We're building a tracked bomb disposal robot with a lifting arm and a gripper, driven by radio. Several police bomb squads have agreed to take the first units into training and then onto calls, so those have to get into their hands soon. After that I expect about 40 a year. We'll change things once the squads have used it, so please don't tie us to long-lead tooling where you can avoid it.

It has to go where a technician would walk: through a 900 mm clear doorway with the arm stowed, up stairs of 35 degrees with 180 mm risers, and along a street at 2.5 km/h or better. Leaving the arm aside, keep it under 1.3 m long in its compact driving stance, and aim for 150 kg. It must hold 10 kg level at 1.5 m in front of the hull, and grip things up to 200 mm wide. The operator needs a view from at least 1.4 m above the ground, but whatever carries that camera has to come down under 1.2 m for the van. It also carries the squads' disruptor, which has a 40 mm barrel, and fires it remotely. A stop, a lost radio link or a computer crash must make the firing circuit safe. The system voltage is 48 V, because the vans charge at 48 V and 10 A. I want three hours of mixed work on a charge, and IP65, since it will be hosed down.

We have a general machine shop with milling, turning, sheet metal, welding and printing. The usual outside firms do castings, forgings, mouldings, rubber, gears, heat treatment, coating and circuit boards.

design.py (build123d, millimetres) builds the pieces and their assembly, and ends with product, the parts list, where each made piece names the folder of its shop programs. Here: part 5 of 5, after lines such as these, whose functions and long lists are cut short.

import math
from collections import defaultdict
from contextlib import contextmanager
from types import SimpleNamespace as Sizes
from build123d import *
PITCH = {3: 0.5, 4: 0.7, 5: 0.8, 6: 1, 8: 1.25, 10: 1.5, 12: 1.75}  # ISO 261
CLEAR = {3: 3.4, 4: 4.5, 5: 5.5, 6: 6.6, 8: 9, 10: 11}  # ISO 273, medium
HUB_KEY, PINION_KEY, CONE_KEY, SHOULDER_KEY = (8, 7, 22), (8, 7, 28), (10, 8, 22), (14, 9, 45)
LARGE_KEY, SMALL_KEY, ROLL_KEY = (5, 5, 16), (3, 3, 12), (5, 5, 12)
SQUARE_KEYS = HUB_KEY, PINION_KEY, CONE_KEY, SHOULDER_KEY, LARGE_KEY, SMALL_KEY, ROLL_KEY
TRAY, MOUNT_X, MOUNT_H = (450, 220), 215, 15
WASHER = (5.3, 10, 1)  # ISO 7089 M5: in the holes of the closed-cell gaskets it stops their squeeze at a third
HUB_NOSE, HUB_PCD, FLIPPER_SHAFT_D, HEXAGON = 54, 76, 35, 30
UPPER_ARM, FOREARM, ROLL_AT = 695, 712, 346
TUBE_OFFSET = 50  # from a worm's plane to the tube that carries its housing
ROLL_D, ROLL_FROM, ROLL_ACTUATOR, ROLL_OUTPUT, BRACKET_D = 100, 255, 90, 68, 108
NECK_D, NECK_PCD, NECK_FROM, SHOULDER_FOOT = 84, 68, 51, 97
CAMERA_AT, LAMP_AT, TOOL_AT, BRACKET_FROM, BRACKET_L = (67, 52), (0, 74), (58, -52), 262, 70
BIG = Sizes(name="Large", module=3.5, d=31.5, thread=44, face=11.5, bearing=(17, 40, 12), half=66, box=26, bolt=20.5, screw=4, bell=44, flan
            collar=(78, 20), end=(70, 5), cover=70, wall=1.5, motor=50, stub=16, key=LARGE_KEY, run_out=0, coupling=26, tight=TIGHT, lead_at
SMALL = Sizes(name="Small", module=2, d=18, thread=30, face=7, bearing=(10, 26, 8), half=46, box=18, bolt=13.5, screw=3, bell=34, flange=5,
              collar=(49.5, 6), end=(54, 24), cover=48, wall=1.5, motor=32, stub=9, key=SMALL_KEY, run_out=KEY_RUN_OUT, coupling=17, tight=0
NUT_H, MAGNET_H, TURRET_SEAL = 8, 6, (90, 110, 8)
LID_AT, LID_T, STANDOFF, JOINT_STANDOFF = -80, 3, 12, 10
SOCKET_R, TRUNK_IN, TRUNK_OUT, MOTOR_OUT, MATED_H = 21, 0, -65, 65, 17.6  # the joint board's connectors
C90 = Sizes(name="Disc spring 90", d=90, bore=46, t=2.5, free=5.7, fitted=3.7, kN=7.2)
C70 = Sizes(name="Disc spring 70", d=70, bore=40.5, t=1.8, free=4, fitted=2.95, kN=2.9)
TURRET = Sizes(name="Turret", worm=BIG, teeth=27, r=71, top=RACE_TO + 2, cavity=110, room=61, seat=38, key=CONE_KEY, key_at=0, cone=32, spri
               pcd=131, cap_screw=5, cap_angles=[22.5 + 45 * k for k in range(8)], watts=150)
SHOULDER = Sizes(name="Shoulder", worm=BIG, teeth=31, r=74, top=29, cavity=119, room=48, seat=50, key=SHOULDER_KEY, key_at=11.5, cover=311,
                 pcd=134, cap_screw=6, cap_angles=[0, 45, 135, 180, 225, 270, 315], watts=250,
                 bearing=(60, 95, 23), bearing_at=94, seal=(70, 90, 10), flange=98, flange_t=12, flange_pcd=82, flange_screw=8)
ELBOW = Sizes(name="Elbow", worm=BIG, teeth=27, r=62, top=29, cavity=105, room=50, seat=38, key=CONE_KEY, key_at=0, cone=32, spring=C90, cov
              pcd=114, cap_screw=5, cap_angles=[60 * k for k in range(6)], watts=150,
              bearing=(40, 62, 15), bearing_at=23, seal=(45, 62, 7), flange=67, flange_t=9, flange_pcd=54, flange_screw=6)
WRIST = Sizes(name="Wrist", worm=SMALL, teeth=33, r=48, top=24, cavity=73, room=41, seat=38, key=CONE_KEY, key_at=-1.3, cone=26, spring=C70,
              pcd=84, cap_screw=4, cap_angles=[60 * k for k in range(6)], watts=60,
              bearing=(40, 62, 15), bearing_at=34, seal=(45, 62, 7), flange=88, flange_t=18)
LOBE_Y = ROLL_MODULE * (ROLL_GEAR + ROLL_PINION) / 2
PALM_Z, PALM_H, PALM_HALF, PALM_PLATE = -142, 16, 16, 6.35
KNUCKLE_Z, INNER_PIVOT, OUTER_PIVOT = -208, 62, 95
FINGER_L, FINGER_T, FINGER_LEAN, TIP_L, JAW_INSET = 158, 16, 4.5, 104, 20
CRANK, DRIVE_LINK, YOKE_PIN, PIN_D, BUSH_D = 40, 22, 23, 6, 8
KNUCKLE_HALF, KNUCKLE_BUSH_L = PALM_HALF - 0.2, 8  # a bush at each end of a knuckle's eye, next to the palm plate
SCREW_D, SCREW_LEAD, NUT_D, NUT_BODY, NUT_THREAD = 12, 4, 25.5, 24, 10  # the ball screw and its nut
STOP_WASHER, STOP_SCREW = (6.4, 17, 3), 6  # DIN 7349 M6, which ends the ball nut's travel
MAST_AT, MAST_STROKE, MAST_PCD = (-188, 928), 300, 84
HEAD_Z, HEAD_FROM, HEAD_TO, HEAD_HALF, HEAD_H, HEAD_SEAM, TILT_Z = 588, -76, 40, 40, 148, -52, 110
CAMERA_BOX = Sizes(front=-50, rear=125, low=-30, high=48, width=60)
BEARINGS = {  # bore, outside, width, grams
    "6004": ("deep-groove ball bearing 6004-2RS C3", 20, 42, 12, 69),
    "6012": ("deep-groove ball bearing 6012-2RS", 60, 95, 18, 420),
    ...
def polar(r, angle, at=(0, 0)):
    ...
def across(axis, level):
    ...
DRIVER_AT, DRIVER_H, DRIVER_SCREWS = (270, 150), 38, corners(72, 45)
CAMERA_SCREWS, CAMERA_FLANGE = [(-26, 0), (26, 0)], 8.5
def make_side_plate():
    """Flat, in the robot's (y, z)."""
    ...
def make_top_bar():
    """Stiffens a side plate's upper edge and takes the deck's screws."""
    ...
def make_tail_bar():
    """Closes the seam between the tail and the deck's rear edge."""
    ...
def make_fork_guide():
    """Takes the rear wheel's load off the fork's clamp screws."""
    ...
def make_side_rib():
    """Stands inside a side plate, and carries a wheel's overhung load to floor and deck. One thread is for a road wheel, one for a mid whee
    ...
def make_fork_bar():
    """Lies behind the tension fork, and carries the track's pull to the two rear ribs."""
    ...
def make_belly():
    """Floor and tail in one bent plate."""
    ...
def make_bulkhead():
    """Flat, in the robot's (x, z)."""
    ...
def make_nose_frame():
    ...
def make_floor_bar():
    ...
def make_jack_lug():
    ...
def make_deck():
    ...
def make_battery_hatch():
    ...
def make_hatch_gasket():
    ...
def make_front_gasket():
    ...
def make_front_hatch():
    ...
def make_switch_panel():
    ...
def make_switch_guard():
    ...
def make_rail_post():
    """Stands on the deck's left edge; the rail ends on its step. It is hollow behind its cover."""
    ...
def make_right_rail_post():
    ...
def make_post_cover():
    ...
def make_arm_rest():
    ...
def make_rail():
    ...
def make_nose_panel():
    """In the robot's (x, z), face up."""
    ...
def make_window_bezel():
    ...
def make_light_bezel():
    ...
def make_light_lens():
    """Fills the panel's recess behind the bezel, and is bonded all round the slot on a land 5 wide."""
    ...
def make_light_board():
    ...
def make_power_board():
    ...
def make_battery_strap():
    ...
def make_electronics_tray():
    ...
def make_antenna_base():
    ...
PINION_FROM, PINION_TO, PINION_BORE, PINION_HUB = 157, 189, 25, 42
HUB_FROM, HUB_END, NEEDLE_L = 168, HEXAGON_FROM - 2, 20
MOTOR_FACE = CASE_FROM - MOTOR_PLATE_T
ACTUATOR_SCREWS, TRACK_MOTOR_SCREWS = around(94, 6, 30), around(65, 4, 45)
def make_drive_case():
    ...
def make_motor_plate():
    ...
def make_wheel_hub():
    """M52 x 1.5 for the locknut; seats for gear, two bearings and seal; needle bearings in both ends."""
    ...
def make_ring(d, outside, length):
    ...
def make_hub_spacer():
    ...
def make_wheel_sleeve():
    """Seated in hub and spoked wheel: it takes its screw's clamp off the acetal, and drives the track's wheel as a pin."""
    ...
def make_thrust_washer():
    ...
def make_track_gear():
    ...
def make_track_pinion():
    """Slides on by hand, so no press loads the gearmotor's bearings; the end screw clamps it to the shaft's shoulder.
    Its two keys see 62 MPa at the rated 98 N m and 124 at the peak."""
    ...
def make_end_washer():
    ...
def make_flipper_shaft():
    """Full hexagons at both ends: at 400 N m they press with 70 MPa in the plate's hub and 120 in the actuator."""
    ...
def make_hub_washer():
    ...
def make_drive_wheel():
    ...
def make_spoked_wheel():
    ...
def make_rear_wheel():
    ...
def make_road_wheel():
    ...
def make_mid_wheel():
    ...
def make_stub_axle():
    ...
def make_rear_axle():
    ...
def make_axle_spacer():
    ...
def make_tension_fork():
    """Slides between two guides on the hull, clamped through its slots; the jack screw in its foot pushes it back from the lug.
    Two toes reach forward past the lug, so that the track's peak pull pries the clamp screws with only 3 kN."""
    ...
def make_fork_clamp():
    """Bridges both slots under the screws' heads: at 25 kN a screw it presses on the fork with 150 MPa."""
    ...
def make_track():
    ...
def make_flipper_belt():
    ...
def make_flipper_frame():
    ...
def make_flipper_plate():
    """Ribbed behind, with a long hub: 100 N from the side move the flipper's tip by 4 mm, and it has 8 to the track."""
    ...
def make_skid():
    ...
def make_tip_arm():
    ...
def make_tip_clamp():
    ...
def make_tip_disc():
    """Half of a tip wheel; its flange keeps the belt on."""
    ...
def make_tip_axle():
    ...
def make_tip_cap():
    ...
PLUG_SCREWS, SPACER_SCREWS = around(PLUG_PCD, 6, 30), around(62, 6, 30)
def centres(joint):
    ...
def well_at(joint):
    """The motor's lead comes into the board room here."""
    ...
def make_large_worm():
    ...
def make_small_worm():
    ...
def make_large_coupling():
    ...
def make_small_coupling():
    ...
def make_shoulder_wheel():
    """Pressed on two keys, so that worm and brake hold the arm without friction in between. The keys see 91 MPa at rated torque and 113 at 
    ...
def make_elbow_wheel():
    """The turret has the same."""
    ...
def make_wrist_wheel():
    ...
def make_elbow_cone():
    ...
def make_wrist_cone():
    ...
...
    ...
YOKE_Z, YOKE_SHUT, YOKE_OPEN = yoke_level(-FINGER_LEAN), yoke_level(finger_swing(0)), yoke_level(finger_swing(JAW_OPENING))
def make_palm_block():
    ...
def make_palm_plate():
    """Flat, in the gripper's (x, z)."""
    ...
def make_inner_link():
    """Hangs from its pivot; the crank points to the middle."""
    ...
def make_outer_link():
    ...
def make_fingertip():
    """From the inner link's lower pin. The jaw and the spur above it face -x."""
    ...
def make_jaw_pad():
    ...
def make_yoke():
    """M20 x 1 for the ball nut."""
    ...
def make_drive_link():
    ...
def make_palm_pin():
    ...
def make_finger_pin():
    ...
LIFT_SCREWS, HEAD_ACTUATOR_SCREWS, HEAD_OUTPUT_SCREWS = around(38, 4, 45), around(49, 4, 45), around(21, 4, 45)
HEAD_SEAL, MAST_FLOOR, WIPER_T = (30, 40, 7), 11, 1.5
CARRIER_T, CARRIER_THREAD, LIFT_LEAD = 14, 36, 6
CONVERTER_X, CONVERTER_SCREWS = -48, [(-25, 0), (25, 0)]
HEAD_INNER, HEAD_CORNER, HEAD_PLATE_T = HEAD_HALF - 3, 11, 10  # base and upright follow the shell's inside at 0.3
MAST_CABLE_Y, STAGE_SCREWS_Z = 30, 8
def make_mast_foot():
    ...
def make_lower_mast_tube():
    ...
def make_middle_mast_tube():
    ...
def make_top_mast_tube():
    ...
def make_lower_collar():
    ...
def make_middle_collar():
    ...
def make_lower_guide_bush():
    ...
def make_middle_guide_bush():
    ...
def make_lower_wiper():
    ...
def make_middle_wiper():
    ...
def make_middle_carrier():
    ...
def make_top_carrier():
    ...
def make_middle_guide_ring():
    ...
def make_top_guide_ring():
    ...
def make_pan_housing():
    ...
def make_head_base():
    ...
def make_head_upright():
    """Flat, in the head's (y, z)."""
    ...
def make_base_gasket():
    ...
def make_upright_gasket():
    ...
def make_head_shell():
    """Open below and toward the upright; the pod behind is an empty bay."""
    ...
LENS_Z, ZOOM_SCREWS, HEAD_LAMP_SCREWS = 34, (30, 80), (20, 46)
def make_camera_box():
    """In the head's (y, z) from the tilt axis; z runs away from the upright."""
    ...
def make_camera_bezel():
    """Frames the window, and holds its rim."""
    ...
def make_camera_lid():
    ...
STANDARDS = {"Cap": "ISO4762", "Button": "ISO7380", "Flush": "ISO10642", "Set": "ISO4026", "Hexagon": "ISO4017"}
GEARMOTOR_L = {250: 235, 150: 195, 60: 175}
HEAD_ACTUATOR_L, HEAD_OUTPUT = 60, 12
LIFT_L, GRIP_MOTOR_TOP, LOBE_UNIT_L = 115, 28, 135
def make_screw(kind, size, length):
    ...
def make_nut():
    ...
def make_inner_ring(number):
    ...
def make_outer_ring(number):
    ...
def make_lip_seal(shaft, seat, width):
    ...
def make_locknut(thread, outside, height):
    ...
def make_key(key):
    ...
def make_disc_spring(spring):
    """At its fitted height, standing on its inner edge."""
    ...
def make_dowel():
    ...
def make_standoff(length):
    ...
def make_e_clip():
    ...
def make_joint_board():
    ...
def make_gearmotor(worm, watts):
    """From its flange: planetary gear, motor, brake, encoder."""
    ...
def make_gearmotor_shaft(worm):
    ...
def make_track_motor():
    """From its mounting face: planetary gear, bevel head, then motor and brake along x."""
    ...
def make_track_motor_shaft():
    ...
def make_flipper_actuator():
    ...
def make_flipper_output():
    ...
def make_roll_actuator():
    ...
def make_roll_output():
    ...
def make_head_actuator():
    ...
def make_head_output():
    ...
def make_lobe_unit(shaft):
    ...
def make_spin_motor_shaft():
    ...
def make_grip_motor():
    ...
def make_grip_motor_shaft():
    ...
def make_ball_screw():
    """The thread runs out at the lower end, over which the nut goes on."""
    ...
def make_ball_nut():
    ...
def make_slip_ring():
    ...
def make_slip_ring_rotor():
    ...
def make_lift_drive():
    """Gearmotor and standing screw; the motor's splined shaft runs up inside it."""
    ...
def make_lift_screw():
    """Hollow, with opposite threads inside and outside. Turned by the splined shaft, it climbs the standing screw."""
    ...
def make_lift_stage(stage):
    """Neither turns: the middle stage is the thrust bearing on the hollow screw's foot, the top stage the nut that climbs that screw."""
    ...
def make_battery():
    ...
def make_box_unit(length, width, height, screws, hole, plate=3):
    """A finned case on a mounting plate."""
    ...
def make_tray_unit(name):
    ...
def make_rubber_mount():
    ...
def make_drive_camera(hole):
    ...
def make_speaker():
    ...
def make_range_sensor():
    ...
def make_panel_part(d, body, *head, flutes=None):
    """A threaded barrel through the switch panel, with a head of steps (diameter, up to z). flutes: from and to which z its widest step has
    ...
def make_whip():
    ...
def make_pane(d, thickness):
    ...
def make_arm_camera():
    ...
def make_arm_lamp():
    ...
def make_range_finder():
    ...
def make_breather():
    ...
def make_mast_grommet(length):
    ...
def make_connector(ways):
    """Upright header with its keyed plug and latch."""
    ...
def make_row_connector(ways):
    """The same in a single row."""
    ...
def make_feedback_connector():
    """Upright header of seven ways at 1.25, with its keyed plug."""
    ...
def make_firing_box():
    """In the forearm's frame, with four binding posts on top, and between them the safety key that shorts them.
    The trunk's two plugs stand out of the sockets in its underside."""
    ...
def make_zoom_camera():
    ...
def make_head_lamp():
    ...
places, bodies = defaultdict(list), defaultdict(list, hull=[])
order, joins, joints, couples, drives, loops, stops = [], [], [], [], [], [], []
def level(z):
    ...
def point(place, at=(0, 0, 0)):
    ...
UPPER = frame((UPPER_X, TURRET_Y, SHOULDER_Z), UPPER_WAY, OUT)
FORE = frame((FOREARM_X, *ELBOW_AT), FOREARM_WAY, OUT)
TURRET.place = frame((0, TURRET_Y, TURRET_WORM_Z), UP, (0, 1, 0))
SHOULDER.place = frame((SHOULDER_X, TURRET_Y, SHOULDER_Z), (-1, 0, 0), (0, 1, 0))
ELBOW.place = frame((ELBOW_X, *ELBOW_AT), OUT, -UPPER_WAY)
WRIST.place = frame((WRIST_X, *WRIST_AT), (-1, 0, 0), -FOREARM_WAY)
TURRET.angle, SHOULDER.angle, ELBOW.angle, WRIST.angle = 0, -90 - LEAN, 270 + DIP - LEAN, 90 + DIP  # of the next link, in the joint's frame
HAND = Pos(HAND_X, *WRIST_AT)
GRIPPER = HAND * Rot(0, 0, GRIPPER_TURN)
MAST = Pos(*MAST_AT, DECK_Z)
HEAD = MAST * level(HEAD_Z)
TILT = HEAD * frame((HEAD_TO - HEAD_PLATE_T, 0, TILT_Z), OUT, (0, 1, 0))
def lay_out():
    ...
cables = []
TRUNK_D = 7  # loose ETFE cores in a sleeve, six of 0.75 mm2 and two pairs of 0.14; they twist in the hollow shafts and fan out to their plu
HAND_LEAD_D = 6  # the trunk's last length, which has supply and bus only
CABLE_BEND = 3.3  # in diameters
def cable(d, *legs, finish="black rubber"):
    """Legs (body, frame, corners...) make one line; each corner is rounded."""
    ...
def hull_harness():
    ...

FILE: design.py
def arm_harness():
    plugs, near, far = -61, SOCKET_R - 4, SOCKET_R + 4

    def through_shaft(joint, still):
        """From the board's outlet into the hollow shaft, where the trunk twists."""
        return still, joint.place, (*polar(SOCKET_R, TRUNK_OUT), plugs), (*polar(near - CABLE_BEND * TRUNK_D, TRUNK_OUT), plugs)

    for joint, body in ((TURRET, "hull"), (SHOULDER, "turret"), (ELBOW, "upper arm"), (WRIST, "wrist link")):
        worm, y = joint.worm, centres(joint)
        x, gland = well_at(joint)[0] - 4, worm.half + worm.bell + 0.78 * GEARMOTOR_L[joint.watts]
        z = -(worm.motor + worm.lead + 1) / 2
        cable(worm.lead, (body, joint.place, (*polar(SOCKET_R, MOTOR_OUT), plugs), (x - 12, y - 4, plugs), (x, y, z), (gland, y, z)))
    cable(TRUNK_D, through_shaft(TURRET, "hull"), ("turret", SHOULDER.place, (0, SHOULDER_FOOT, plugs), (0, 70, plugs), (SOCKET_R, 30, plugs - 9), (SOCKET_R, 8, plugs - 2)))
    cable(TRUNK_D, through_shaft(SHOULDER, "turret"), ("upper arm", UPPER, (0, 0, 0)), ("upper arm", ELBOW.place, (50, 0, -TUBE_OFFSET), (far + 2, 0, plugs)))
    cable(TRUNK_D, through_shaft(ELBOW, "upper arm"), ("forearm", FORE, (0, 0, 0), (0, 0, BOX_SOCKETS[0]), (0, BOX_PLUG_END, BOX_SOCKETS[0])))
    cable(TRUNK_D, ("forearm", FORE, (0, BOX_PLUG_END, BOX_SOCKETS[1]), (0, 0, BOX_SOCKETS[1]), (0, 6.5, ROLL_FROM + 12)))
    cable(TRUNK_D, ("forearm", FORE, (0, -6.5, ROLL_FROM + 12)), ("wrist link", FORE, (0, 0, ROLL_AT)), ("wrist link", WRIST.place, (46, 0, -TUBE_OFFSET), (far + 2, 0, plugs)))
    cable(HAND_LEAD_D, through_shaft(WRIST, "wrist link"),
          ("hand", HAND, (21.8, 0, 0), (21.8, 0, 26), (*polar(22.3, 30), 43), (*polar(22.3, 60), 60), (0, 21.8, 77), (0, 21.8, 104.5), (0, 63, 104.5), (0, 63, 63)))
    cable(3, ("hand", HAND, (-15, LOBE_Y, 63), (-15, LOBE_Y, 96), (-15, -LOBE_Y, 96), (-15, -LOBE_Y, 63)))  # spin motor
    cable(3, ("hand", HAND, (-7, 54, 63), (-7, 54, 94), (-7, 8.5, 94)))  # slip ring
    cable(3, ("gripper", GRIPPER, (0, 0, 63), (0, 0, GRIP_MOTOR_TOP)))
    box_front = SADDLES_AT[1] + 1
    cable(3, ("forearm", FORE, (0, 64, box_front), (0, 64, BRACKET_FROM - 50)))  # lamp
    cable(3, ("forearm", FORE, (-12, 62, box_front), (-12, 62, 180), (-12, 103, 205), (-8, 103, BRACKET_FROM - 36)))  # range finder
    cable(4, ("forearm", FORE, (23, CAMERA_AT[1], 150), (*CAMERA_AT, 150), (*CAMERA_AT, BRACKET_FROM - 70)))


def mast_harness():
    def coil(body, start, low, high):
        """Two turns round the lift screw, between two cable holes."""
        turns = [(*polar(MAST_CABLE_Y + 2, 90 + 45 * k), low + (high - low) * k / 16) for k in range(1, 16)]
        return body, MAST, (0, MAST_CABLE_Y, start), (0, MAST_CABLE_Y, low), *turns, (0, MAST_CABLE_Y, high)

    top = HEAD_Z - HEAD_OUTPUT - HEAD_ACTUATOR_L
    cable(3, ("hull", MAST, (0, 23, -65)), coil("hull", -55, 20, 28), coil("mast middle", 44, 62, 73),
          ("mast top", MAST, (0, MAST_CABLE_Y, 90), (0, MAST_CABLE_Y, top - 60), (0, 20, top)))
    cable(3, ("head", HEAD, (0, 4.4, -2), (0, 4.4, TILT_Z - 27.7)))
    cable(3, ("head", HEAD, (0, -4.4, -2), (0, -4.4, 20), (CONVERTER_X + 14, -4.4, 20)))  # 48 V to the converter
    cable(3, ("head", HEAD, (CONVERTER_X, 0, HEAD_PLATE_T + 20), (CONVERTER_X, 0, TILT_Z - 12), (HEAD_TO - HEAD_PLATE_T - HEAD_ACTUATOR_L, 0, TILT_Z - 12)))  # 12 V to the tilt slip ring
    box = TILT * level(HEAD_OUTPUT)
    cable(3, ("camera", box, (4.4, 0, -2), (4.4, 0, 12)))
    cable(3, ("camera", box, (-15, CAMERA_BOX.high, 33), (-15, 32, 33), (2.5, 32, 33)))


def harness():
    hull_harness()
    arm_harness()
    mast_harness()
    return cables


# ================================================================ parts list
BLUE, BLACK, GREY = "#2b8fd8 paint", "#25272b paint", "#55565a paint"
MADE = {
    ("aluminium 5052-H32", BLUE): ["Belly", "Side plate", "Bulkhead", "Front hatch", "Post cover"],
    ("aluminium 5052-H32", "aluminium"): ["Battery strap", "Electronics tray",
                                         "Shoulder shim", "Elbow shim", "Wrist shim", "Large worm shim", "Small worm shim"],
    ("aluminium 5052-H32", BLACK): ["Light bezel", "Camera bezel"],
    ("aluminium 5083", BLUE): ["Side rib", "Fork bar"],  # their threads keep their strength beside the welds
    ("aluminium 6061-T4", "aluminium"): ["Rail"],

    ("aluminium 6061-T6", BLUE): ["Nose frame", "Floor bar", "Top bar", "Tail bar", "Fork guide", "Jack lug", "Deck", "Battery hatch",
                                  "Switch panel", "Switch guard", "Rail post", "Right rail post", "Arm rest", "Nose panel"],
    ("aluminium 6061-T6", "aluminium"): ["Drive case", "Motor plate", "Antenna base", "Large motor bell", "Small motor bell", "Tension fork", "Camera lid",
                                        "Hub spacer", "Axle spacer", "Slip ring carrier", "Middle carrier", "Top carrier"],
    ("aluminium 6061-T6", GREY): ["Rear wheel", "Tip clamp", "Tip cap", "Lower mast tube"],
    ("aluminium 6061-T6", "dark grey anodised aluminium"): ["Middle mast tube", "Top mast tube"],
    ("aluminium 6061-T6", BLACK): ["Window bezel", "Spoked wheel", "Flipper frame", "Tip arm", "Turret housing", "Turret ring",
                                   "Shoulder cap", "Elbow cap", "Wrist cap", "Elbow lid", "Wrist lid", "Turret motor cover",
                                   "Shoulder motor cover", "Elbow motor cover", "Wrist motor cover", "Large cover end", "Small cover end", "Motor stay", "Roll housing",
                                   "Tool bracket", "Box saddle", "Hand body", "Hand cap", "Hand plate", "Hand gear case", "Mast foot", "Lower collar", "Middle collar",
                                   "Pan housing", "Head base", "Head upright", "Camera box", "Road wheel", "Mid wheel"],
    ("aluminium 7075-T6", BLACK): ["Turret neck", "Shoulder housing", "Elbow housing", "Wrist housing", "Shoulder hub", "Elbow hub", "Thin plug", "Thick plug", "Arm coupler",
                                   *TUBES, "Roll spindle", "Palm block", "Inner link", "Outer link", "Yoke", "Drive link", "Large worm cap", "Small worm cap"],
    ("aluminium 7075-T6", GREY): ["Flipper plate", "Palm plate", "Fingertip"],
    ("aluminium 7075-T6", "aluminium"): ["Wheel hub", "Wheel sleeve", "Turret shaft", "Shoulder shaft", "Elbow shaft", "Wrist shaft", "Stub axle", "Rear axle", "Shoulder spacer"],
    ("alloy steel 42CrMo4", "blackened steel"): ["Flipper shaft"],
    ("alloy steel 42CrMo4", "steel"): ["Track gear", "Track pinion", "Roll gear", "Roll pinion", "Elbow cone", "Wrist cone", "Large coupling", "Small coupling",
                                       "Turret spacer", "Elbow spacer", "Wrist spacer", "Wheel washer", "Locknut M32", "Locknut M42"],
    ("case-hardening steel 16MnCr5", "steel"): ["Large worm", "Small worm"],
    ("stainless steel 303", "stainless steel"): ["Tip axle", "End washer", "Hub washer"],
    ("stainless steel 304", "stainless steel"): ["Fork clamp"],
    ("stainless steel 420", "stainless steel"): ["Palm pin", "Finger pin"],  # bar tempered to 800 MPa
    ("ductile iron", "steel"): ["Shoulder wheel", "Elbow wheel", "Wrist wheel"],  # continuously cast bar, EN-GJS-700-2
    ("phosphor bronze", "bronze"): ["Thrust washer"],
    ("acetal (POM)", "#55565a plastic"): ["Skid", "Lower guide bush", "Middle guide bush", "Middle guide ring", "Top guide ring"],
    ("acetal (POM)", "#25272b plastic"): ["Drive wheel", "Tip disc"],
    ("PA12", "#25272b plastic"): ["Shoulder hood", "Shoulder drum", "Head shell", "Plug duct"],
    ("acrylic", "white plastic"): ["Light lens"],
    ("rubber NR", "black rubber"): ["Track", "Flipper belt"],
    ("rubber EPDM", "black rubber"): ["Jaw pad", "Lower wiper", "Middle wiper"],
    ("foam", "black rubber"): ["Hatch gasket", "Front gasket", "Hood gasket", "Duct gasket", "Base gasket", "Upright gasket"],
    ("FR4", "green plastic"): ["Power board", "Joint board", "Light board"],
}


def threads(points, size, start, end, axis="z", pitch=None, male=False):
    return [{"male": male, "d": size, "pitch": pitch or PITCH[size], "from": list(across(axis, start).from_local_coords(p)), "to": list(across(axis, end).from_local_coords(p))} for p in points]


def bought(name, grams, finish="steel", material="steel", **more):
    return {"bought": name, "grams": grams, "finish": finish, "material": material, **more}


def parts_list():
    centre = [(0, 0)]
    pieces = {name: {"folder": name.lower().replace(" ", "_"), "material": material, "finish": finish} for (material, finish), names in MADE.items() for name in names}
    for name in places:
        kind, _, size = name.partition(" screw ")
        if kind in STANDARDS:
            pieces[name] = {"bought": f"{STANDARDS[kind]} {size}", "finish": "zinc steel"}  # class 10.9 (set screws 45H), zinc flake
        elif name.startswith("Key "):
            key = tuple(map(int, name[4:].split("x")))
            pieces[name] = bought(f"parallel key DIN 6885 {'B' if key in SQUARE_KEYS else 'A'} {name[4:]}", round(math.prod(key) * 0.007, 1))
        elif name.startswith("Lip seal "):
            pieces[name] = bought(f"radial shaft seal DIN 3760 A {name[9:]} NBR", 25 if int(name.split("x")[1]) > 60 else 5, "black rubber", "rubber NBR")
    for number, (name, *_, grams) in BEARINGS.items():
        pieces[f"Bearing {number} outer ring"], pieces[f"Bearing {number} inner ring"] = bought(name, 0.6 * grams), bought(name, 0.4 * grams)
    for kind, size, pitch, height, grams in (("Locknut", 10, 1, 6, 7), ("Panel nut", 22, 1, 4, 8), ("Panel nut", 20, 1, 4, 7), ("Panel nut", 12, 1, 4, 4)):
        pieces[f"{kind} M{size}"] = bought(f"slotted round nut M{size} x {pitch}", grams, threads=threads(centre, size, 0, -height, pitch=pitch))
    for spring in (C90, C70):
        pieces[spring.name] = bought(f"disc spring DIN 2093, {spring.d} x {spring.bore} x {spring.t}, {spring.free} free, {spring.kN} kN at {spring.fitted}",
                                     round(0.00617 * (spring.d ** 2 - spring.bore ** 2) * spring.t), "blackened steel")
    for length in (7, JOINT_STANDOFF, STANDOFF):
        pieces[f"Standoff M3x{length}"] = bought(f"hexagon spacer, male-female, M3 x {length}", length / 5, "brass", "brass", threads=threads(centre, 3, 0, -4, male=True) + threads(centre, 3, length, length - 5.5))
    for ways in (3, 5):
        pieces[f"Connector {ways}-way"] = bought(f"Micro-Fit 3.0 single-row header with keyed, latching plug, {ways} ways, 8 A a pin", 0.5 + ways / 4, "black plastic", "PA6")
    for ways in (2, 4, 6, 8, 10, 12):
        pieces[f"Connector {ways}-way"] = bought(f"Micro-Fit 3.0 header with keyed, latching plug, {ways} ways, 8 A a pin", 0.5 + ways / 4, "black plastic", "PA6")
    for watts, ratio, torque, grams in ((250, 156, 36, 2300), (150, 126, 19, 1750), (60, 159, 7, 620)):
        name = f"brushless servo gearmotor 48 V {watts} W, planetary gearbox {ratio}:1, {torque} N m, with spring brake and encoder"
        pieces[f"Gearmotor {watts} W"], pieces[f"Gearmotor {watts} W shaft"] = bought(name, grams, "blackened steel"), bought(name, grams / 40)
    for name, label, size, grams, finish in (("Satellite antenna", "GNSS stub antenna, active, 3.3 V", 12, 30, "black plastic"), ("Main switch", "rotary battery switch 60 V 100 A, IP67", 22, 120, "#b9b08a plastic"),
                                             ("Stop button", "emergency stop button 22 mm, 2 NC, 60 V 3 A, IP67", 22, 70, "#d8362a plastic"), ("Charge socket", "charge and tether socket 60 V 15 A with cap, IP68", 20, 45, "#b9b08a plastic"),
                                             ("Arming switch", "sealed changeover toggle switch with locking lever, 28 V 5 A, IP67", 12, 30, "chrome")):
        pieces[name] = bought(label, grams, finish, "PA6", threads=threads(centre, size, 0, -16, pitch=1, male=True))
    track = "brushless servo gearmotor 48 V 1000 W, right-angle planetary gearbox 35:1, with spring brake and encoder"
    flipper = "servo actuator 48 V 150 W, planetary and cycloidal reducer 1200:1, 250 N m, with slip clutch, brake and absolute encoder"
    roll = "hollow-shaft servo actuator 48 V 100 W, strain wave size 20, 160:1, with crossed-roller bearing for 187 N m, brake, encoders and driver"
    head = "hollow-shaft servo actuator 48 V 20 W, strain wave 100:1, with 6-way slip ring, brake, encoder and CAN driver"
    spin = "brushless servo gearmotor 48 V 50 W, planetary gearbox 546:1, 15 N m, with brake and encoder"
    grip = "brushless servo gearmotor 48 V 60 W, planetary gearbox 66:1, 3 N m, with brake and encoder"
    lift = "linear actuator for three-part lifting columns, motor 48 V 40 W, synchronous telescopic lead screw, 2 x 300 stroke, with brake, encoder and CAN driver"
    ring, ball = "capsule slip ring, 12 ways, 60 V 2 A", "stainless ground ball screw 12 x 4, 4 kN dynamic and 6.7 static, one journal, threaded nut with wipers"
    pieces.update({
        "Track motor": bought(track, 5200, "blackened steel", threads=threads(TRACK_MOTOR_SCREWS, 6, 0, -14)),
        "Track motor shaft": bought(track, 250, threads=threads(centre, 8, PINION_TO - 0.3 - MOTOR_FACE, PINION_TO - 18.3 - MOTOR_FACE)),
        "Flipper actuator": bought(flipper, 3400, "aluminium", threads=threads(ACTUATOR_SCREWS, 6, 0, -14)),
        "Flipper output": bought(flipper, 450),
        "Roll actuator": bought(roll, 1300, "aluminium", threads=threads(ROLL_SCREWS, 5, 0, 11)),
        "Roll output": bought(roll, 400, threads=threads(PLUG_SCREWS, 6, 83, 70)),
        "Head actuator": bought(head, 380, "aluminium", threads=threads(HEAD_ACTUATOR_SCREWS, 3, 0, -8)),
        "Head output": bought(head, 70, threads=threads(HEAD_OUTPUT_SCREWS, 4, HEAD_OUTPUT, 2)),
        "Spin motor": bought(spin, 780, "blackened steel", threads=threads(LOBE_SCREWS, 4, 0, 10)),
        "Spin motor shaft": bought(spin, 40),
        "Grip motor": bought(grip, 480, "blackened steel", threads=threads(GRIP_MOTOR_SCREWS, 3, 0, 8)),
        "Grip motor shaft": bought(grip, 7),
        "Hand driver": bought("two-axis servo driver 48 V 2 x 5 A, CAN", 160, "aluminium", "aluminium", threads=threads(LOBE_SCREWS, 4, 0, 10)),
        "Lift drive": bought(lift, 1150, threads=threads(LIFT_SCREWS, 5, 0, -11)),
        "Lift screw": bought(lift, 450, "aluminium", "aluminium"),
        "Middle lift stage": bought(lift, 110, threads=threads(centre, CARRIER_THREAD, CARRIER_T, 0, pitch=1.5, male=True)),
        "Top lift stage": bought(lift, 70, "aluminium", "aluminium", threads=threads(centre, CARRIER_THREAD, CARRIER_T, 0, pitch=1.5, male=True)),
        "Slip ring": bought(ring, 25, "black plastic", "PA6", threads=threads([(-14, 0), (14, 0)], 3, 0, -6)),
        "Slip ring rotor": bought(ring, 4, "black plastic", "PA6"),
        "Ball screw": bought(ball, 80, threads=threads(centre, 10, -118, PALM_Z + 15.5, pitch=1, male=True) + threads(centre, STOP_SCREW, YOKE_OPEN - NUT_THREAD, YOKE_OPEN - NUT_THREAD + 10)),
        "Ball nut": bought(ball, 90, threads=threads(centre, 20, 0, -NUT_THREAD, pitch=1, male=True)),
        "Stop washer": bought("heavy washer DIN 7349 M6, stainless", 4.6),
        "Locknut M52": bought("slotted round nut DIN 70852 M52 x 1.5", 105, threads=threads(centre, 52, 0, -NUT_H, pitch=1.5)),
        "Needle bearing": bought("drawn-cup needle bearing HK 3520 2RS", 64),
        "Encoder magnet": bought("encoder ring magnet 40 x 28 x 6, NdFeB, two poles", 29),
        "Bush": bought("plain bearing bush 6 x 8 x 16, sintered bronze", 2.5, "bronze", "sintered bronze"),
        "Knuckle bush": bought("plain bearing bush 6 x 8 x 8, sintered bronze", 1.25, "bronze", "sintered bronze"),
        "Washer M5": {"bought": "ISO7089 M5"},
        "Nut M6": {"bought": "ISO4032 M6"},
        "Dowel 5x16": {"bought": "ISO2338 5x16"},
        "E clip": {"bought": "DIN6799 5", "flexible": True},
        "Battery": bought("lithium battery pack 48 V 15 Ah LiFePO4, with protection, thermistor, 60 A fuse and keyed plug", 8000, "#30343a plastic", "ABS"),
        "Drive controller": bought("two-axis servo driver 48 V, 60 A and 15 A, CAN, with 56 V brake chopper and resistor, and safe torque off that also drops its brake outputs", 750, "aluminium", "aluminium", threads=threads(DRIVER_SCREWS, 5, 0, 8)),
        "Computer": bought("fanless computer 12 V 25 W with inertial sensor, two CAN ports, video inputs and digital lines", 900, "aluminium", "aluminium"),
        "Radio": bought("mesh radio 12 V 12 W", 260, "aluminium", "aluminium"),
        "Network switch": bought("Ethernet switch 12 V 4 W, 8 ports", 200, "aluminium", "aluminium"),
        "Contactor": bought("DC contactor box 60 V 150 A, coil 12 V 3 W, with precharge, fuses 2 x 50 A and 2 x 15 A, and return bus", 450, "black plastic", "PA6"),
        "Rubber mount": bought("vibration mount 20 x 15, M6 stud and M6 insert", 18, "black rubber", threads=threads(centre, 6, 0, -10, male=True) + threads(centre, 6, MOUNT_H, 6)),
        "Front camera": bought("wide-angle camera 12 V 4 W, with audio output", 70, "black plastic", "aluminium"),
        "Rear camera": bought("sealed wide-angle camera 12 V 2 W", 70, "black plastic", "aluminium", threads=threads(CAMERA_SCREWS, 5, 0, -CAMERA_FLANGE)),
        "Speaker": bought("waterproof loudspeaker 40 mm, 8 ohm 2 W, IP67", 22, "black plastic", "ABS"),
        "Range sensor": bought("ultrasonic range sensor M18, 12 V", 35, "stainless steel", threads=threads(centre, 18, 0, -34, pitch=1, male=True)),
        "Whip antenna": bought("whip antenna in a glass-fibre sheath", 160, "black plastic", "PA6", threads=threads(centre, 12, 0, -14, male=True)),
        "Nose window": bought("polycarbonate window 68 x 4, hard coated", 17, "clear", "PC"),
        "Camera window": bought("polycarbonate window 43.8 x 2, hard coated", 4, "clear", "PC"),
        "Arm camera": bought("sealed camera with LED ring 12 V 6 W", 420, BLACK, "aluminium"),
        "Arm lamp": bought("sealed LED lamp 12 V 5 W", 150, BLACK, "aluminium"),
        "Range finder": bought("aiming laser and range finder 12 V 1 W, with clamp ring", 70, GREY, "aluminium"),
        "Breather": bought("membrane vent M8, IP67", 6, "aluminium", "aluminium", threads=threads(centre, 8, 0, -8, male=True)),
        "Mast grommet": bought("sealing cable grommet 3 x 7", 0.4, "black rubber", "rubber EPDM"),
        "Carrier grommet": bought("sleeved cable grommet 3 x 7 x 14", 0.5, "black rubber", "rubber EPDM"),
        "Connector 7-way": bought("PicoBlade 1.25 header with keyed plug, 7 ways, 125 V 1 A", 0.3, "white plastic", "PA6"),
        "Firing box": bought("two-channel firing circuit module with safety key, charged from its 12 V arming input only and discharged when that is low; "
                             "two 10-way Micro-Fit sockets underneath; 48 V to 12 V accessory outputs", 220, BLACK, "aluminium"),
        "Zoom camera": bought("30x zoom block camera 12 V 5 W, with balanced video output, CAN interface and switched lamp output", 300, "black plastic", "aluminium", threads=threads([(x, LENS_Z) for x in ZOOM_SCREWS], 3, CAMERA_BOX.low + 3.5, CAMERA_BOX.low + 10.5, "y")),
        "Head converter": bought("potted DC converter 48 V to 12 V, 20 W", 55, "aluminium", "aluminium"),
        "Head lamp": bought("sealed twin LED lamp 12 V 8 W", 140, BLACK, "aluminium"),
    })
    return pieces


def copies(name, piece):
    return [place * piece for place in places[name]]


if __name__ == "__main__":
    lay_out()
    assembly = Compound(children=[
        *copies("Belly", make_belly()),  # Belly
        *copies("Floor bar", make_floor_bar()),  # Floor bar
        *copies("Bulkhead", make_bulkhead()),  # Bulkhead
        *copies("Side plate", make_side_plate()),  # Side plate
        *copies("Top bar", make_top_bar()),  # Top bar
        *copies("Side rib", make_side_rib()),  # Side rib
        *copies("Fork bar", make_fork_bar()),  # Fork bar
        *copies("Jack lug", make_jack_lug()),  # Jack lug
        *copies("Fork guide", make_fork_guide()),  # Fork guide
        *copies("Tail bar", make_tail_bar()),  # Tail bar
        *copies("Nose frame", make_nose_frame()),  # Nose frame
        *copies("Drive case", make_drive_case()),  # Drive case
        *copies("Wheel hub", make_wheel_hub()),  # Wheel hub
        *copies("Hub spacer", make_hub_spacer()),  # Hub spacer
        *copies("Track gear", make_track_gear()),  # Track gear
        *copies("Thrust washer", make_thrust_washer()),  # Thrust washer
        *copies("Flipper shaft", make_flipper_shaft()),  # Flipper shaft
        *copies("Motor plate", make_motor_plate()),  # Motor plate
        *copies("Track pinion", make_track_pinion()),  # Track pinion
        *copies("End washer", make_end_washer()),  # End washer
        *copies("Electronics tray", make_electronics_tray()),  # Electronics tray
        *copies("Power board", make_power_board()),  # Power board
        *copies("Nose panel", make_nose_panel()),  # Nose panel
        *copies("Window bezel", make_window_bezel()),  # Window bezel
        *copies("Light lens", make_light_lens()),  # Light lens
        *copies("Light bezel", make_light_bezel()),  # Light bezel
        *copies("Light board", make_light_board()),  # Light board
        *copies("Tension fork", make_tension_fork()),  # Tension fork
        *copies("Fork clamp", make_fork_clamp()),  # Fork clamp
        *copies("Rear wheel", make_rear_wheel()),  # Rear wheel
        *copies("Rear axle", make_rear_axle()),  # Rear axle
        *copies("Axle spacer", make_axle_spacer()),  # Axle spacer
        *copies("Road wheel", make_road_wheel()),  # Road wheel
        *copies("Stub axle", make_stub_axle()),  # Stub axle
        *copies("Mid wheel", make_mid_wheel()),  # Mid wheel
        *copies("Drive wheel", make_drive_wheel()),  # Drive wheel
        *copies("Track", make_track()),  # Track
        *copies("Wheel sleeve", make_wheel_sleeve()),  # Wheel sleeve
        *copies("Spoked wheel", make_spoked_wheel()),  # Spoked wheel
        *copies("Flipper frame", make_flipper_frame()),  # Flipper frame
        *copies("Skid", make_skid()),  # Skid
        *copies("Tip arm", make_tip_arm()),  # Tip arm
        *copies("Tip disc", make_tip_disc()),  # Tip disc
        *copies("Tip axle", make_tip_axle()),  # Tip axle
        *copies("Tip cap", make_tip_cap()),  # Tip cap
        *copies("Tip clamp", make_tip_clamp()),  # Tip clamp
        *copies("Flipper plate", make_flipper_plate()),  # Flipper plate
        *copies("Hub washer", make_hub_washer()),  # Hub washer
        *copies("Flipper belt", make_flipper_belt()),  # Flipper belt
        *copies("Deck", make_deck()),  # Deck
        *copies("Rail post", make_rail_post()),  # Rail post
        *copies("Right rail post", make_right_rail_post()),  # Right rail post
        *copies("Post cover", make_post_cover()),  # Post cover
        *copies("Arm rest", make_arm_rest()),  # Arm rest
        *copies("Rail", make_rail()),  # Rail
        *copies("Switch panel", make_switch_panel()),  # Switch panel
        *copies("Switch guard", make_switch_guard()),  # Switch guard
        *copies("Antenna base", make_antenna_base()),  # Antenna base
        *copies("Battery strap", make_battery_strap()),  # Battery strap
        *copies("Hatch gasket", make_hatch_gasket()),  # Hatch gasket
        *copies("Front gasket", make_front_gasket()),  # Front gasket
        *copies("Battery hatch", make_battery_hatch()),  # Battery hatch
        *copies("Front hatch", make_front_hatch()),  # Front hatch
        *copies("Turret housing", make_turret_housing()),  # Turret housing
        *copies("Turret shaft", make_turret_shaft()),  # Turret shaft
        *copies("Turret ring", make_turret_ring()),  # Turret ring
        *copies("Turret spacer", make_turret_spacer()),  # Turret spacer
        *copies("Elbow cone", make_elbow_cone()),  # Elbow cone
        *copies("Elbow wheel", make_elbow_wheel()),  # Elbow wheel
        *copies("Wheel washer", make_wheel_washer()),  # Wheel washer
        *copies("Locknut M32", make_locknut_m32()),  # Locknut M32
        *copies("Joint board", make_joint_board()),  # Joint board
        *copies("Large worm", make_large_worm()),  # Large worm
        *copies("Large worm shim", make_large_worm_shim()),  # Large worm shim
        *copies("Large worm cap", make_large_worm_cap()),  # Large worm cap
        *copies("Large motor bell", make_large_motor_bell()),  # Large motor bell
        *copies("Large coupling", make_large_coupling()),  # Large coupling
        *copies("Turret motor cover", make_turret_motor_cover()),  # Turret motor cover
        *copies("Large cover end", make_large_cover_end()),  # Large cover end
        *copies("Shoulder housing", make_shoulder_housing()),  # Shoulder housing
        *copies("Shoulder shim", make_shoulder_shim()),  # Shoulder shim
        *copies("Shoulder shaft", make_shoulder_shaft()),  # Shoulder shaft
        *copies("Shoulder cap", make_shoulder_cap()),  # Shoulder cap
        *copies("Shoulder spacer", make_shoulder_spacer()),  # Shoulder spacer
        *copies("Shoulder wheel", make_shoulder_wheel()),  # Shoulder wheel
        *copies("Shoulder drum", make_shoulder_drum()),  # Shoulder drum
        *copies("Shoulder motor cover", make_shoulder_motor_cover()),  # Shoulder motor cover
        *copies("Turret neck", make_turret_neck()),  # Turret neck
        *copies("Hood gasket", make_hood_gasket()),  # Hood gasket
        *copies("Shoulder hood", make_shoulder_hood()),  # Shoulder hood
        *copies("Shoulder hub", make_shoulder_hub()),  # Shoulder hub
        *copies("Thin plug", make_thin_plug()),  # Thin plug
        *copies("Lower arm tube", make_lower_arm_tube()),  # Lower arm tube
        *copies("Arm coupler", make_arm_coupler()),  # Arm coupler
        *copies("Upper arm tube", make_upper_arm_tube()),  # Upper arm tube
        *copies("Elbow housing", make_elbow_housing()),  # Elbow housing
        *copies("Elbow shim", make_elbow_shim()),  # Elbow shim
        *copies("Elbow shaft", make_elbow_shaft()),  # Elbow shaft
        *copies("Elbow cap", make_elbow_cap()),  # Elbow cap
        *copies("Elbow spacer", make_elbow_spacer()),  # Elbow spacer
        *copies("Thick plug", make_thick_plug()),  # Thick plug
        *copies("Elbow motor cover", make_elbow_motor_cover()),  # Elbow motor cover
        *copies("Motor stay", make_motor_stay()),  # Motor stay
        *copies("Elbow lid", make_elbow_lid()),  # Elbow lid
        *copies("Elbow hub", make_elbow_hub()),  # Elbow hub
        *copies("Rear forearm tube", make_rear_forearm_tube()),  # Rear forearm tube
        *copies("Box saddle", make_box_saddle()),  # Box saddle
        *copies("Plug duct", make_plug_duct()),  # Plug duct
        *copies("Duct gasket", make_duct_gasket()),  # Duct gasket
        *copies("Roll housing", make_roll_housing()),  # Roll housing
        *copies("Tool bracket", make_tool_bracket()),  # Tool bracket
        *copies("Front forearm tube", make_front_forearm_tube()),  # Front forearm tube
        *copies("Wrist housing", make_wrist_housing()),  # Wrist housing
        *copies("Wrist shim", make_wrist_shim()),  # Wrist shim
        *copies("Wrist shaft", make_wrist_shaft()),  # Wrist shaft
        *copies("Wrist cap", make_wrist_cap()),  # Wrist cap
        *copies("Wrist spacer", make_wrist_spacer()),  # Wrist spacer
        *copies("Wrist cone", make_wrist_cone()),  # Wrist cone
        *copies("Wrist wheel", make_wrist_wheel()),  # Wrist wheel
        *copies("Small worm", make_small_worm()),  # Small worm
        *copies("Small worm shim", make_small_worm_shim()),  # Small worm shim
        *copies("Small worm cap", make_small_worm_cap()),  # Small worm cap
        *copies("Small motor bell", make_small_motor_bell()),  # Small motor bell
        *copies("Small coupling", make_small_coupling()),  # Small coupling
        *copies("Wrist motor cover", make_wrist_motor_cover()),  # Wrist motor cover
        *copies("Small cover end", make_small_cover_end()),  # Small cover end
        *copies("Wrist lid", make_wrist_lid()),  # Wrist lid
        *copies("Roll spindle", make_roll_spindle()),  # Roll spindle
        *copies("Hand gear case", make_hand_gear_case()),  # Hand gear case
        *copies("Roll gear", make_roll_gear()),  # Roll gear
        *copies("Hand plate", make_hand_plate()),  # Hand plate
        *copies("Roll pinion", make_roll_pinion()),  # Roll pinion
        *copies("Locknut M42", make_locknut_m42()),  # Locknut M42
        *copies("Slip ring carrier", make_slip_ring_carrier()),  # Slip ring carrier
        *copies("Hand body", make_hand_body()),  # Hand body
        *copies("Hand cap", make_hand_cap()),  # Hand cap
        *copies("Palm block", make_palm_block()),  # Palm block
        *copies("Yoke", make_yoke()),  # Yoke
        *copies("Inner link", make_inner_link()),  # Inner link
        *copies("Drive link", make_drive_link()),  # Drive link
        *copies("Finger pin", make_finger_pin()),  # Finger pin
        *copies("Outer link", make_outer_link()),  # Outer link
        *copies("Fingertip", make_fingertip()),  # Fingertip
        *copies("Jaw pad", make_jaw_pad()),  # Jaw pad
        *copies("Palm plate", make_palm_plate()),  # Palm plate
        *copies("Palm pin", make_palm_pin()),  # Palm pin
        *copies("Mast foot", make_mast_foot()),  # Mast foot
        *copies("Lower mast tube", make_lower_mast_tube()),  # Lower mast tube
        *copies("Middle mast tube", make_middle_mast_tube()),  # Middle mast tube
        *copies("Middle guide ring", make_middle_guide_ring()),  # Middle guide ring
        *copies("Middle carrier", make_middle_carrier()),  # Middle carrier
        *copies("Lower guide bush", make_lower_guide_bush()),  # Lower guide bush
        *copies("Lower wiper", make_lower_wiper()),  # Lower wiper
        *copies("Lower collar", make_lower_collar()),  # Lower collar
        *copies("Top mast tube", make_top_mast_tube()),  # Top mast tube
        *copies("Top guide ring", make_top_guide_ring()),  # Top guide ring
        *copies("Top carrier", make_top_carrier()),  # Top carrier
        *copies("Middle guide bush", make_middle_guide_bush()),  # Middle guide bush
        *copies("Middle wiper", make_middle_wiper()),  # Middle wiper
        *copies("Middle collar", make_middle_collar()),  # Middle collar
        *copies("Pan housing", make_pan_housing()),  # Pan housing
        *copies("Head base", make_head_base()),  # Head base
        *copies("Base gasket", make_base_gasket()),  # Base gasket
        *copies("Head upright", make_head_upright()),  # Head upright
        *copies("Upright gasket", make_upright_gasket()),  # Upright gasket
        *copies("Head shell", make_head_shell()),  # Head shell
        *copies("Camera box", make_camera_box()),  # Camera box
        *copies("Camera bezel", make_camera_bezel()),  # Camera bezel
        *copies("Camera lid", make_camera_lid()),  # Camera lid
        *copies("Bearing 6012 outer ring", make_outer_ring("6012")),  # Bearing 6012 outer ring
        *copies("Bearing 6012 inner ring", make_inner_ring("6012")),  # Bearing 6012 inner ring
        *copies("Lip seal 65x95x10", make_lip_seal(65, 95, 10)),  # Lip seal 65x95x10
        *copies("Needle bearing", make_ring(FLIPPER_SHAFT_D + 0.02, 42, NEEDLE_L)),  # Needle bearing
        *copies("Bearing 6911 outer ring", make_outer_ring("6911")),  # Bearing 6911 outer ring
        *copies("Bearing 6911 inner ring", make_inner_ring("6911")),  # Bearing 6911 inner ring
        *copies("Key 8x7x22", make_key(HUB_KEY)),  # Key 8x7x22
        *copies("Locknut M52", make_locknut(52, 70, NUT_H)),  # Locknut M52
        *copies("Dowel 5x16", make_dowel()),  # Dowel 5x16
        *copies("Flipper actuator", make_flipper_actuator()),  # Flipper actuator
        *copies("Flipper output", make_flipper_output()),  # Flipper output
        *copies("Track motor", make_track_motor()),  # Track motor
        *copies("Track motor shaft", make_track_motor_shaft()),  # Track motor shaft
        *copies("Key 8x7x28", make_key(PINION_KEY)),  # Key 8x7x28
        *copies("Drive controller", make_box_unit(130, 106, DRIVER_H, DRIVER_SCREWS, 5, 8)),  # Drive controller
        *copies("Nut M6", make_nut()),  # Nut M6
        *copies("Rear camera", make_drive_camera(5)),  # Rear camera
        *copies("Rubber mount", make_rubber_mount()),  # Rubber mount
        *copies("Computer", make_tray_unit("Computer")),  # Computer
        *copies("Radio", make_tray_unit("Radio")),  # Radio
        *copies("Network switch", make_tray_unit("Network switch")),  # Network switch
        *copies("Contactor", make_tray_unit("Contactor")),  # Contactor
        *copies("Standoff M3x12", make_standoff(12)),  # Standoff M3x12
        *copies("Connector 8-way", make_connector(8)),  # Connector 8-way
        *copies("Connector 5-way", make_row_connector(5)),  # Connector 5-way
        *copies("Connector 2-way", make_connector(2)),  # Connector 2-way
        *copies("Connector 10-way", make_connector(10)),  # Connector 10-way
        *copies("Connector 4-way", make_connector(4)),  # Connector 4-way
        *copies("Connector 12-way", make_connector(12)),  # Connector 12-way
        *copies("Connector 6-way", make_connector(6)),  # Connector 6-way
        *copies("Front camera", make_drive_camera(CLEAR[3])),  # Front camera
        *copies("Nose window", make_pane(68, 4)),  # Nose window
        *copies("Speaker", make_speaker()),  # Speaker
        *copies("Range sensor", make_range_sensor()),  # Range sensor
        *copies("Standoff M3x7", make_standoff(7)),  # Standoff M3x7
        *copies("Bearing 6004 outer ring", make_outer_ring("6004")),  # Bearing 6004 outer ring
        *copies("Bearing 6004 inner ring", make_inner_ring("6004")),  # Bearing 6004 inner ring
        *copies("Satellite antenna", make_panel_part(12, 20, (20, 6), (24, 22))),  # Satellite antenna
        *copies("Panel nut M12", make_locknut(12, 18, 4)),  # Panel nut M12
        *copies("Main switch", make_panel_part(22, 48, (40, 14), (14, 22), flutes=(4, 14))),  # Main switch
        *copies("Panel nut M22", make_locknut(22, 29, 4)),  # Panel nut M22
        *copies("Stop button", make_panel_part(22, 45, (30, 8), (22, 14), (40, 36), flutes=(14, 36))),  # Stop button
        *copies("Charge socket", make_panel_part(20, 28, (28, 5), (25, 16))),  # Charge socket
        *copies("Panel nut M20", make_locknut(20, 27, 4)),  # Panel nut M20
        *copies("Arming switch", make_panel_part(12, 28, (18, 4), (11, 10), (5, 25))),  # Arming switch
        *copies("Whip antenna", make_whip()),  # Whip antenna
        *copies("Battery", make_battery()),  # Battery
        *copies("Washer M5", make_ring(*WASHER)),  # Washer M5
        *copies("Bearing 32907 outer ring", make_outer_ring("32907")),  # Bearing 32907 outer ring
        *copies("Bearing 32907 inner ring", make_inner_ring("32907")),  # Bearing 32907 inner ring
        *copies("Lip seal 90x110x8", make_lip_seal(90, 110, 8)),  # Lip seal 90x110x8
        *copies("Bearing 8016 outer ring", make_outer_ring("8016")),  # Bearing 8016 outer ring
        *copies("Bearing 8016 inner ring", make_inner_ring("8016")),  # Bearing 8016 inner ring
        *copies("Disc spring 90", make_disc_spring(C90)),  # Disc spring 90
        *copies("Key 10x8x22", make_key(CONE_KEY)),  # Key 10x8x22
        *copies("Lip seal 45x55x4", make_lip_seal(45, 55, 4)),  # Lip seal 45x55x4
        *copies("Encoder magnet", make_ring(28.05, 40, MAGNET_H)),  # Encoder magnet
        *copies("Standoff M3x10", make_standoff(JOINT_STANDOFF)),  # Standoff M3x10
        *copies("Connector 3-way", make_row_connector(3)),  # Connector 3-way
        *copies("Connector 7-way", make_feedback_connector()),  # Connector 7-way
        *copies("Bearing 7203 outer ring", make_outer_ring("7203")),  # Bearing 7203 outer ring
        *copies("Bearing 7203 inner ring", make_inner_ring("7203")),  # Bearing 7203 inner ring
        *copies("Key 5x5x16", make_key(LARGE_KEY)),  # Key 5x5x16
        *copies("Gearmotor 150 W", make_gearmotor(BIG, 150)),  # Gearmotor 150 W
        *copies("Gearmotor 150 W shaft", make_gearmotor_shaft(BIG)),  # Gearmotor 150 W shaft
        *copies("Bearing 32012 outer ring", make_outer_ring("32012")),  # Bearing 32012 outer ring
        *copies("Bearing 32012 inner ring", make_inner_ring("32012")),  # Bearing 32012 inner ring
        *copies("Lip seal 70x90x10", make_lip_seal(70, 90, 10)),  # Lip seal 70x90x10
        *copies("Key 14x9x45", make_key(SHOULDER_KEY)),  # Key 14x9x45
        *copies("Gearmotor 250 W", make_gearmotor(BIG, 250)),  # Gearmotor 250 W
        *copies("Gearmotor 250 W shaft", make_gearmotor_shaft(BIG)),  # Gearmotor 250 W shaft

        *copies("Breather", make_breather()),  # Breather
        *copies("Bearing 32908 outer ring", make_outer_ring("32908")),  # Bearing 32908 outer ring
        *copies("Bearing 32908 inner ring", make_inner_ring("32908")),  # Bearing 32908 inner ring
        *copies("Lip seal 45x62x7", make_lip_seal(45, 62, 7)),  # Lip seal 45x62x7
        *copies("Roll actuator", make_roll_actuator()),  # Roll actuator
        *copies("Roll output", make_roll_output()),  # Roll output
        *copies("Firing box", make_firing_box()),  # Firing box
        *copies("Arm lamp", make_arm_lamp()),  # Arm lamp
        *copies("Arm camera", make_arm_camera()),  # Arm camera
        *copies("Range finder", make_range_finder()),  # Range finder
        *copies("Disc spring 70", make_disc_spring(C70)),  # Disc spring 70
        *copies("Bearing 7000 outer ring", make_outer_ring("7000")),  # Bearing 7000 outer ring
        *copies("Bearing 7000 inner ring", make_inner_ring("7000")),  # Bearing 7000 inner ring
        *copies("Key 3x3x12", make_key(SMALL_KEY)),  # Key 3x3x12
        *copies("Gearmotor 60 W", make_gearmotor(SMALL, 60)),  # Gearmotor 60 W
        *copies("Gearmotor 60 W shaft", make_gearmotor_shaft(SMALL)),  # Gearmotor 60 W shaft
        *copies("Bearing 6809 outer ring", make_outer_ring("6809")),  # Bearing 6809 outer ring
        *copies("Bearing 6809 inner ring", make_inner_ring("6809")),  # Bearing 6809 inner ring
        *copies("Key 6x6x12", make_key((6, 6, 12))),  # Key 6x6x12
        *copies("Spin motor", make_lobe_unit(SPIN_SHAFT_D)),  # Spin motor
        *copies("Spin motor shaft", make_spin_motor_shaft()),  # Spin motor shaft
        *copies("Hand driver", make_lobe_unit(0)),  # Hand driver
        *copies("Key 5x5x12", make_key(ROLL_KEY)),  # Key 5x5x12
        *copies("Grip motor", make_grip_motor()),  # Grip motor
        *copies("Grip motor shaft", make_grip_motor_shaft()),  # Grip motor shaft
        *copies("Slip ring", make_slip_ring()),  # Slip ring
        *copies("Slip ring rotor", make_slip_ring_rotor()),  # Slip ring rotor
        *copies("Ball screw", make_ball_screw()),  # Ball screw
        *copies("Ball nut", make_ball_nut()),  # Ball nut
        *copies("Bearing 3201 outer ring", make_outer_ring("3201")),  # Bearing 3201 outer ring
        *copies("Bearing 3201 inner ring", make_inner_ring("3201")),  # Bearing 3201 inner ring
        *copies("Locknut M10", make_locknut(10, 18, 6)),  # Locknut M10
        *copies("Bush", make_ring(PIN_D + 0.02, BUSH_D + 0.03, FINGER_T)),  # Bush
        *copies("Knuckle bush", make_ring(PIN_D + 0.02, BUSH_D + 0.03, KNUCKLE_BUSH_L)),  # Knuckle bush
        *copies("Stop washer", make_ring(*STOP_WASHER)),  # Stop washer
        *copies("E clip", make_e_clip()),  # E clip
        *copies("Mast grommet", make_mast_grommet(MAST_FLOOR)),  # Mast grommet
        *copies("Carrier grommet", make_mast_grommet(CARRIER_T)),  # Carrier grommet
        *copies("Lift drive", make_lift_drive()),  # Lift drive
        *copies("Middle lift stage", make_lift_stage(1)),  # Middle lift stage
        *copies("Lift screw", make_lift_screw()),  # Lift screw
        *copies("Top lift stage", make_lift_stage(2)),  # Top lift stage
        *copies("Lip seal 30x40x7", make_lip_seal(30, 40, 7)),  # Lip seal 30x40x7
        *copies("Head actuator", make_head_actuator()),  # Head actuator
        *copies("Head output", make_head_output()),  # Head output
        *copies("Head converter", make_box_unit(36, 28, 20, CONVERTER_SCREWS, CLEAR[3])),  # Head converter
        *copies("Zoom camera", make_zoom_camera()),  # Zoom camera
        *copies("Camera window", make_pane(43.8, 2)),  # Camera window
        *copies("Head lamp", make_head_lamp()),  # Head lamp
        *copies("Button screw M3x8", make_screw("Button", 3, 8)),  # Button screw M3x8
        *copies("Button screw M3x10", make_screw("Button", 3, 10)),  # Button screw M3x10
        *copies("Button screw M4x8", make_screw("Button", 4, 8)),  # Button screw M4x8
        *copies("Button screw M4x10", make_screw("Button", 4, 10)),  # Button screw M4x10
        *copies("Button screw M4x12", make_screw("Button", 4, 12)),  # Button screw M4x12
        *copies("Button screw M5x10", make_screw("Button", 5, 10)),  # Button screw M5x10
        *copies("Button screw M5x12", make_screw("Button", 5, 12)),  # Button screw M5x12
        *copies("Button screw M5x16", make_screw("Button", 5, 16)),  # Button screw M5x16
        *copies("Button screw M6x12", make_screw("Button", 6, 12)),  # Button screw M6x12
        *copies("Button screw M6x16", make_screw("Button", 6, 16)),  # Button screw M6x16
        *copies("Button screw M6x20", make_screw("Button", 6, 20)),  # Button screw M6x20
        *copies("Button screw M6x25", make_screw("Button", 6, 25)),  # Button screw M6x25
        *copies("Button screw M6x35", make_screw("Button", 6, 35)),  # Button screw M6x35
        *copies("Button screw M8x16", make_screw("Button", 8, 16)),  # Button screw M8x16
        *copies("Button screw M8x20", make_screw("Button", 8, 20)),  # Button screw M8x20
        *copies("Button screw M8x35", make_screw("Button", 8, 35)),  # Button screw M8x35
        *copies("Cap screw M3x6", make_screw("Cap", 3, 6)),  # Cap screw M3x6
        *copies("Cap screw M3x10", make_screw("Cap", 3, 10)),  # Cap screw M3x10
        *copies("Cap screw M3x12", make_screw("Cap", 3, 12)),  # Cap screw M3x12
        *copies("Cap screw M3x45", make_screw("Cap", 3, 45)),  # Cap screw M3x45
        *copies("Cap screw M4x8", make_screw("Cap", 4, 8)),  # Cap screw M4x8
        *copies("Cap screw M4x10", make_screw("Cap", 4, 10)),  # Cap screw M4x10
        *copies("Cap screw M4x12", make_screw("Cap", 4, 12)),  # Cap screw M4x12
        *copies("Cap screw M4x16", make_screw("Cap", 4, 16)),  # Cap screw M4x16
        *copies("Cap screw M4x30", make_screw("Cap", 4, 30)),  # Cap screw M4x30
        *copies("Cap screw M4x60", make_screw("Cap", 4, 60)),  # Cap screw M4x60
        *copies("Cap screw M5x14", make_screw("Cap", 5, 14)),  # Cap screw M5x14
        *copies("Cap screw M5x16", make_screw("Cap", 5, 16)),  # Cap screw M5x16
        *copies("Cap screw M5x20", make_screw("Cap", 5, 20)),  # Cap screw M5x20
        *copies("Cap screw M5x30", make_screw("Cap", 5, 30)),  # Cap screw M5x30
        *copies("Cap screw M5x40", make_screw("Cap", 5, 40)),  # Cap screw M5x40
        *copies("Cap screw M6x12", make_screw("Cap", 6, 12)),  # Cap screw M6x12
        *copies("Cap screw M6x16", make_screw("Cap", 6, 16)),  # Cap screw M6x16
        *copies("Cap screw M6x20", make_screw("Cap", 6, 20)),  # Cap screw M6x20
        *copies("Cap screw M6x25", make_screw("Cap", 6, 25)),  # Cap screw M6x25
        *copies("Cap screw M6x30", make_screw("Cap", 6, 30)),  # Cap screw M6x30
        *copies("Cap screw M6x40", make_screw("Cap", 6, 40)),  # Cap screw M6x40
        *copies("Cap screw M6x50", make_screw("Cap", 6, 50)),  # Cap screw M6x50
        *copies("Cap screw M6x80", make_screw("Cap", 6, 80)),  # Cap screw M6x80
        *copies("Cap screw M6x100", make_screw("Cap", 6, 100)),  # Cap screw M6x100
        *copies("Cap screw M8x25", make_screw("Cap", 8, 25)),  # Cap screw M8x25
        *copies("Cap screw M8x40", make_screw("Cap", 8, 40)),  # Cap screw M8x40
        *copies("Cap screw M8x80", make_screw("Cap", 8, 80)),  # Cap screw M8x80
        *copies("Cap screw M8x100", make_screw("Cap", 8, 100)),  # Cap screw M8x100
        *copies("Cap screw M8x110", make_screw("Cap", 8, 110)),  # Cap screw M8x110
        *copies("Flush screw M5x16", make_screw("Flush", 5, 16)),  # Flush screw M5x16
        *copies("Flush screw M6x25", make_screw("Flush", 6, 25)),  # Flush screw M6x25
        *copies("Hexagon screw M6x40", make_screw("Hexagon", 6, 40)),  # Hexagon screw M6x40
        *copies("Set screw M5x6", make_screw("Set", 5, 6)),  # Set screw M5x6
        *copies("Set screw M6x10", make_screw("Set", 6, 10)),  # Set screw M6x10
        *copies("Set screw M6x12", make_screw("Set", 6, 12)),  # Set screw M6x12
        *copies("Set screw M6x20", make_screw("Set", 6, 20)),  # Set screw M6x20
    ])

    product = {
        "name": "Tracked bomb disposal robot",
        "yearly": 40,
        "pieces": parts_list(),
        "bodies": bodies,
        "joins": joins,  # every screw and locknut also has a sealing thread locker
        "joints": joints,
        "stops": stops,
        "loops": loops,
        "couples": couples,
        "drives": drives,
        # With the payload at full reach ahead, the flippers must lie forward on the ground; to the sides it stands to 20 degrees.
        "tools": [{"on": "Fingertip-1", "at": point(GRIPPER, (0, 0, KNUCKLE_Z - FINGER_L - 0.75 * TIP_L)), "payload_kg": 10}],
        # Rails
        #   48 V battery, 120 A peak: two packs with 60 A fuses, 10 mm2 leads, main switch, contactor box. The charge socket joins it there through 1.5 mm2 leads and a 15 A fuse.
        #   48 V drive, behind the contactor: 50 A to each drive controller, 15 A to the arm's trunk and 3 A to the mast through the power board.
        #   12 V, 5 A: converter on the power board, ahead of the contactor: computer, radio, network switch, hull cameras, sensor, lights, contactor coil.
        #   3.3 V, 0.6 A: converter on each joint board, for servo module and encoders. 12 V, 1 A: from the firing box, for the arm's camera and lamp.
        #   12 V, 1.6 A: head converter, fed through the pan slip ring, for zoom camera and head lamp.
        # Drives (each lead has the phases, the brake and the motor's encoder)
        #   Track motors, 42 A peak, and flipper actuators, 6 A: their side's drive controller, 10 and 6 mm leads.
        #   Turret, shoulder, elbow and wrist gearmotors, 8 A peak at most: their joint board, which also reads the output's ring magnet
        #   and keeps the turret's turn count in its FRAM while the brake holds. 6 mm leads with 0.75 mm2 phases; the wrist's is 5 mm with 0.5.
        #   Roll actuator: its own driver, on the trunk. Spin motor: hand driver. Grip motor: hand driver, through the slip ring.
        #   Lift drive, pan and tilt actuators: their own drivers, on the coiled mast cable. It has six cores, as each slip ring in the head has six ways:
        #   supply and return of 0.25 mm2, the CAN pair and the video pair. That bus runs from the hand driver past the computer to the zoom camera,
        #   and is terminated in those two end units; the drive controllers have the computer's second port.
        # Inputs
        #   The stop button lies in the contactor's coil circuit with the computer's watchdog: either drops the drive rail and, by the same line, the drive
        #   controllers' safe torque off, so all brakes close even while the tracks feed back. The controllers' choppers keep the rail under 56 V.
        #   The firing box's only firing supply is 12 V on one core of the trunk. It passes both contacts of the stop button, a 1 A fuse, the power board's
        #   arming relay and the arming switch. The relay holds only while the watchdog and the operator's permit are both high: a stop, a crash, a lost radio link
        #   or a command from afar grounds the core, and the box discharges. The computer reads the core back, and clears the permit whenever it falls.
        #   A shot also needs the box's safety key and a coded command on the bus. Range sensor, front camera, satellite antenna: computer.
        #   Speaker: front camera. Rear camera, radio: network switch. Arm camera, lamp, range finder: firing box.
        #   Zoom camera: bus and video pair, through the head's slip rings. Head lamp: the zoom camera's output.
        "cables": harness(),
        "order": order,
        "show": [{"move": {"mast lift": MAST_STROKE, "tilt": -25, "left flipper": 150, "right flipper": 150, "left track": 200, "right track": 200, "grip": 20}, "seconds": 1.5},
                 {"move": {"shoulder": -4, "wrist": 4, "gripper roll": -80, "grip": -3}, "seconds": 1.2},
                 {"move": {"shoulder": 30, "elbow": 10, "wrist": 25, "tilt": 0}, "seconds": 1.3},
                 {"move": {"turret": 75, "pan": 40, "forearm roll": 30, "elbow": -10, "gripper roll": 100}, "seconds": 1.6},
                 {"move": {"shoulder": 0, "elbow": 0, "forearm roll": 0, "wrist": 0, "grip": 20}, "seconds": 1.4}],
        # Deck, panels, lids, covers and flanges are bolted on a film of flange sealant, which is not drawn
        "spec": {"grams": 150000, "volts": 48, "ip": 65, "run_hours": 3},
    }
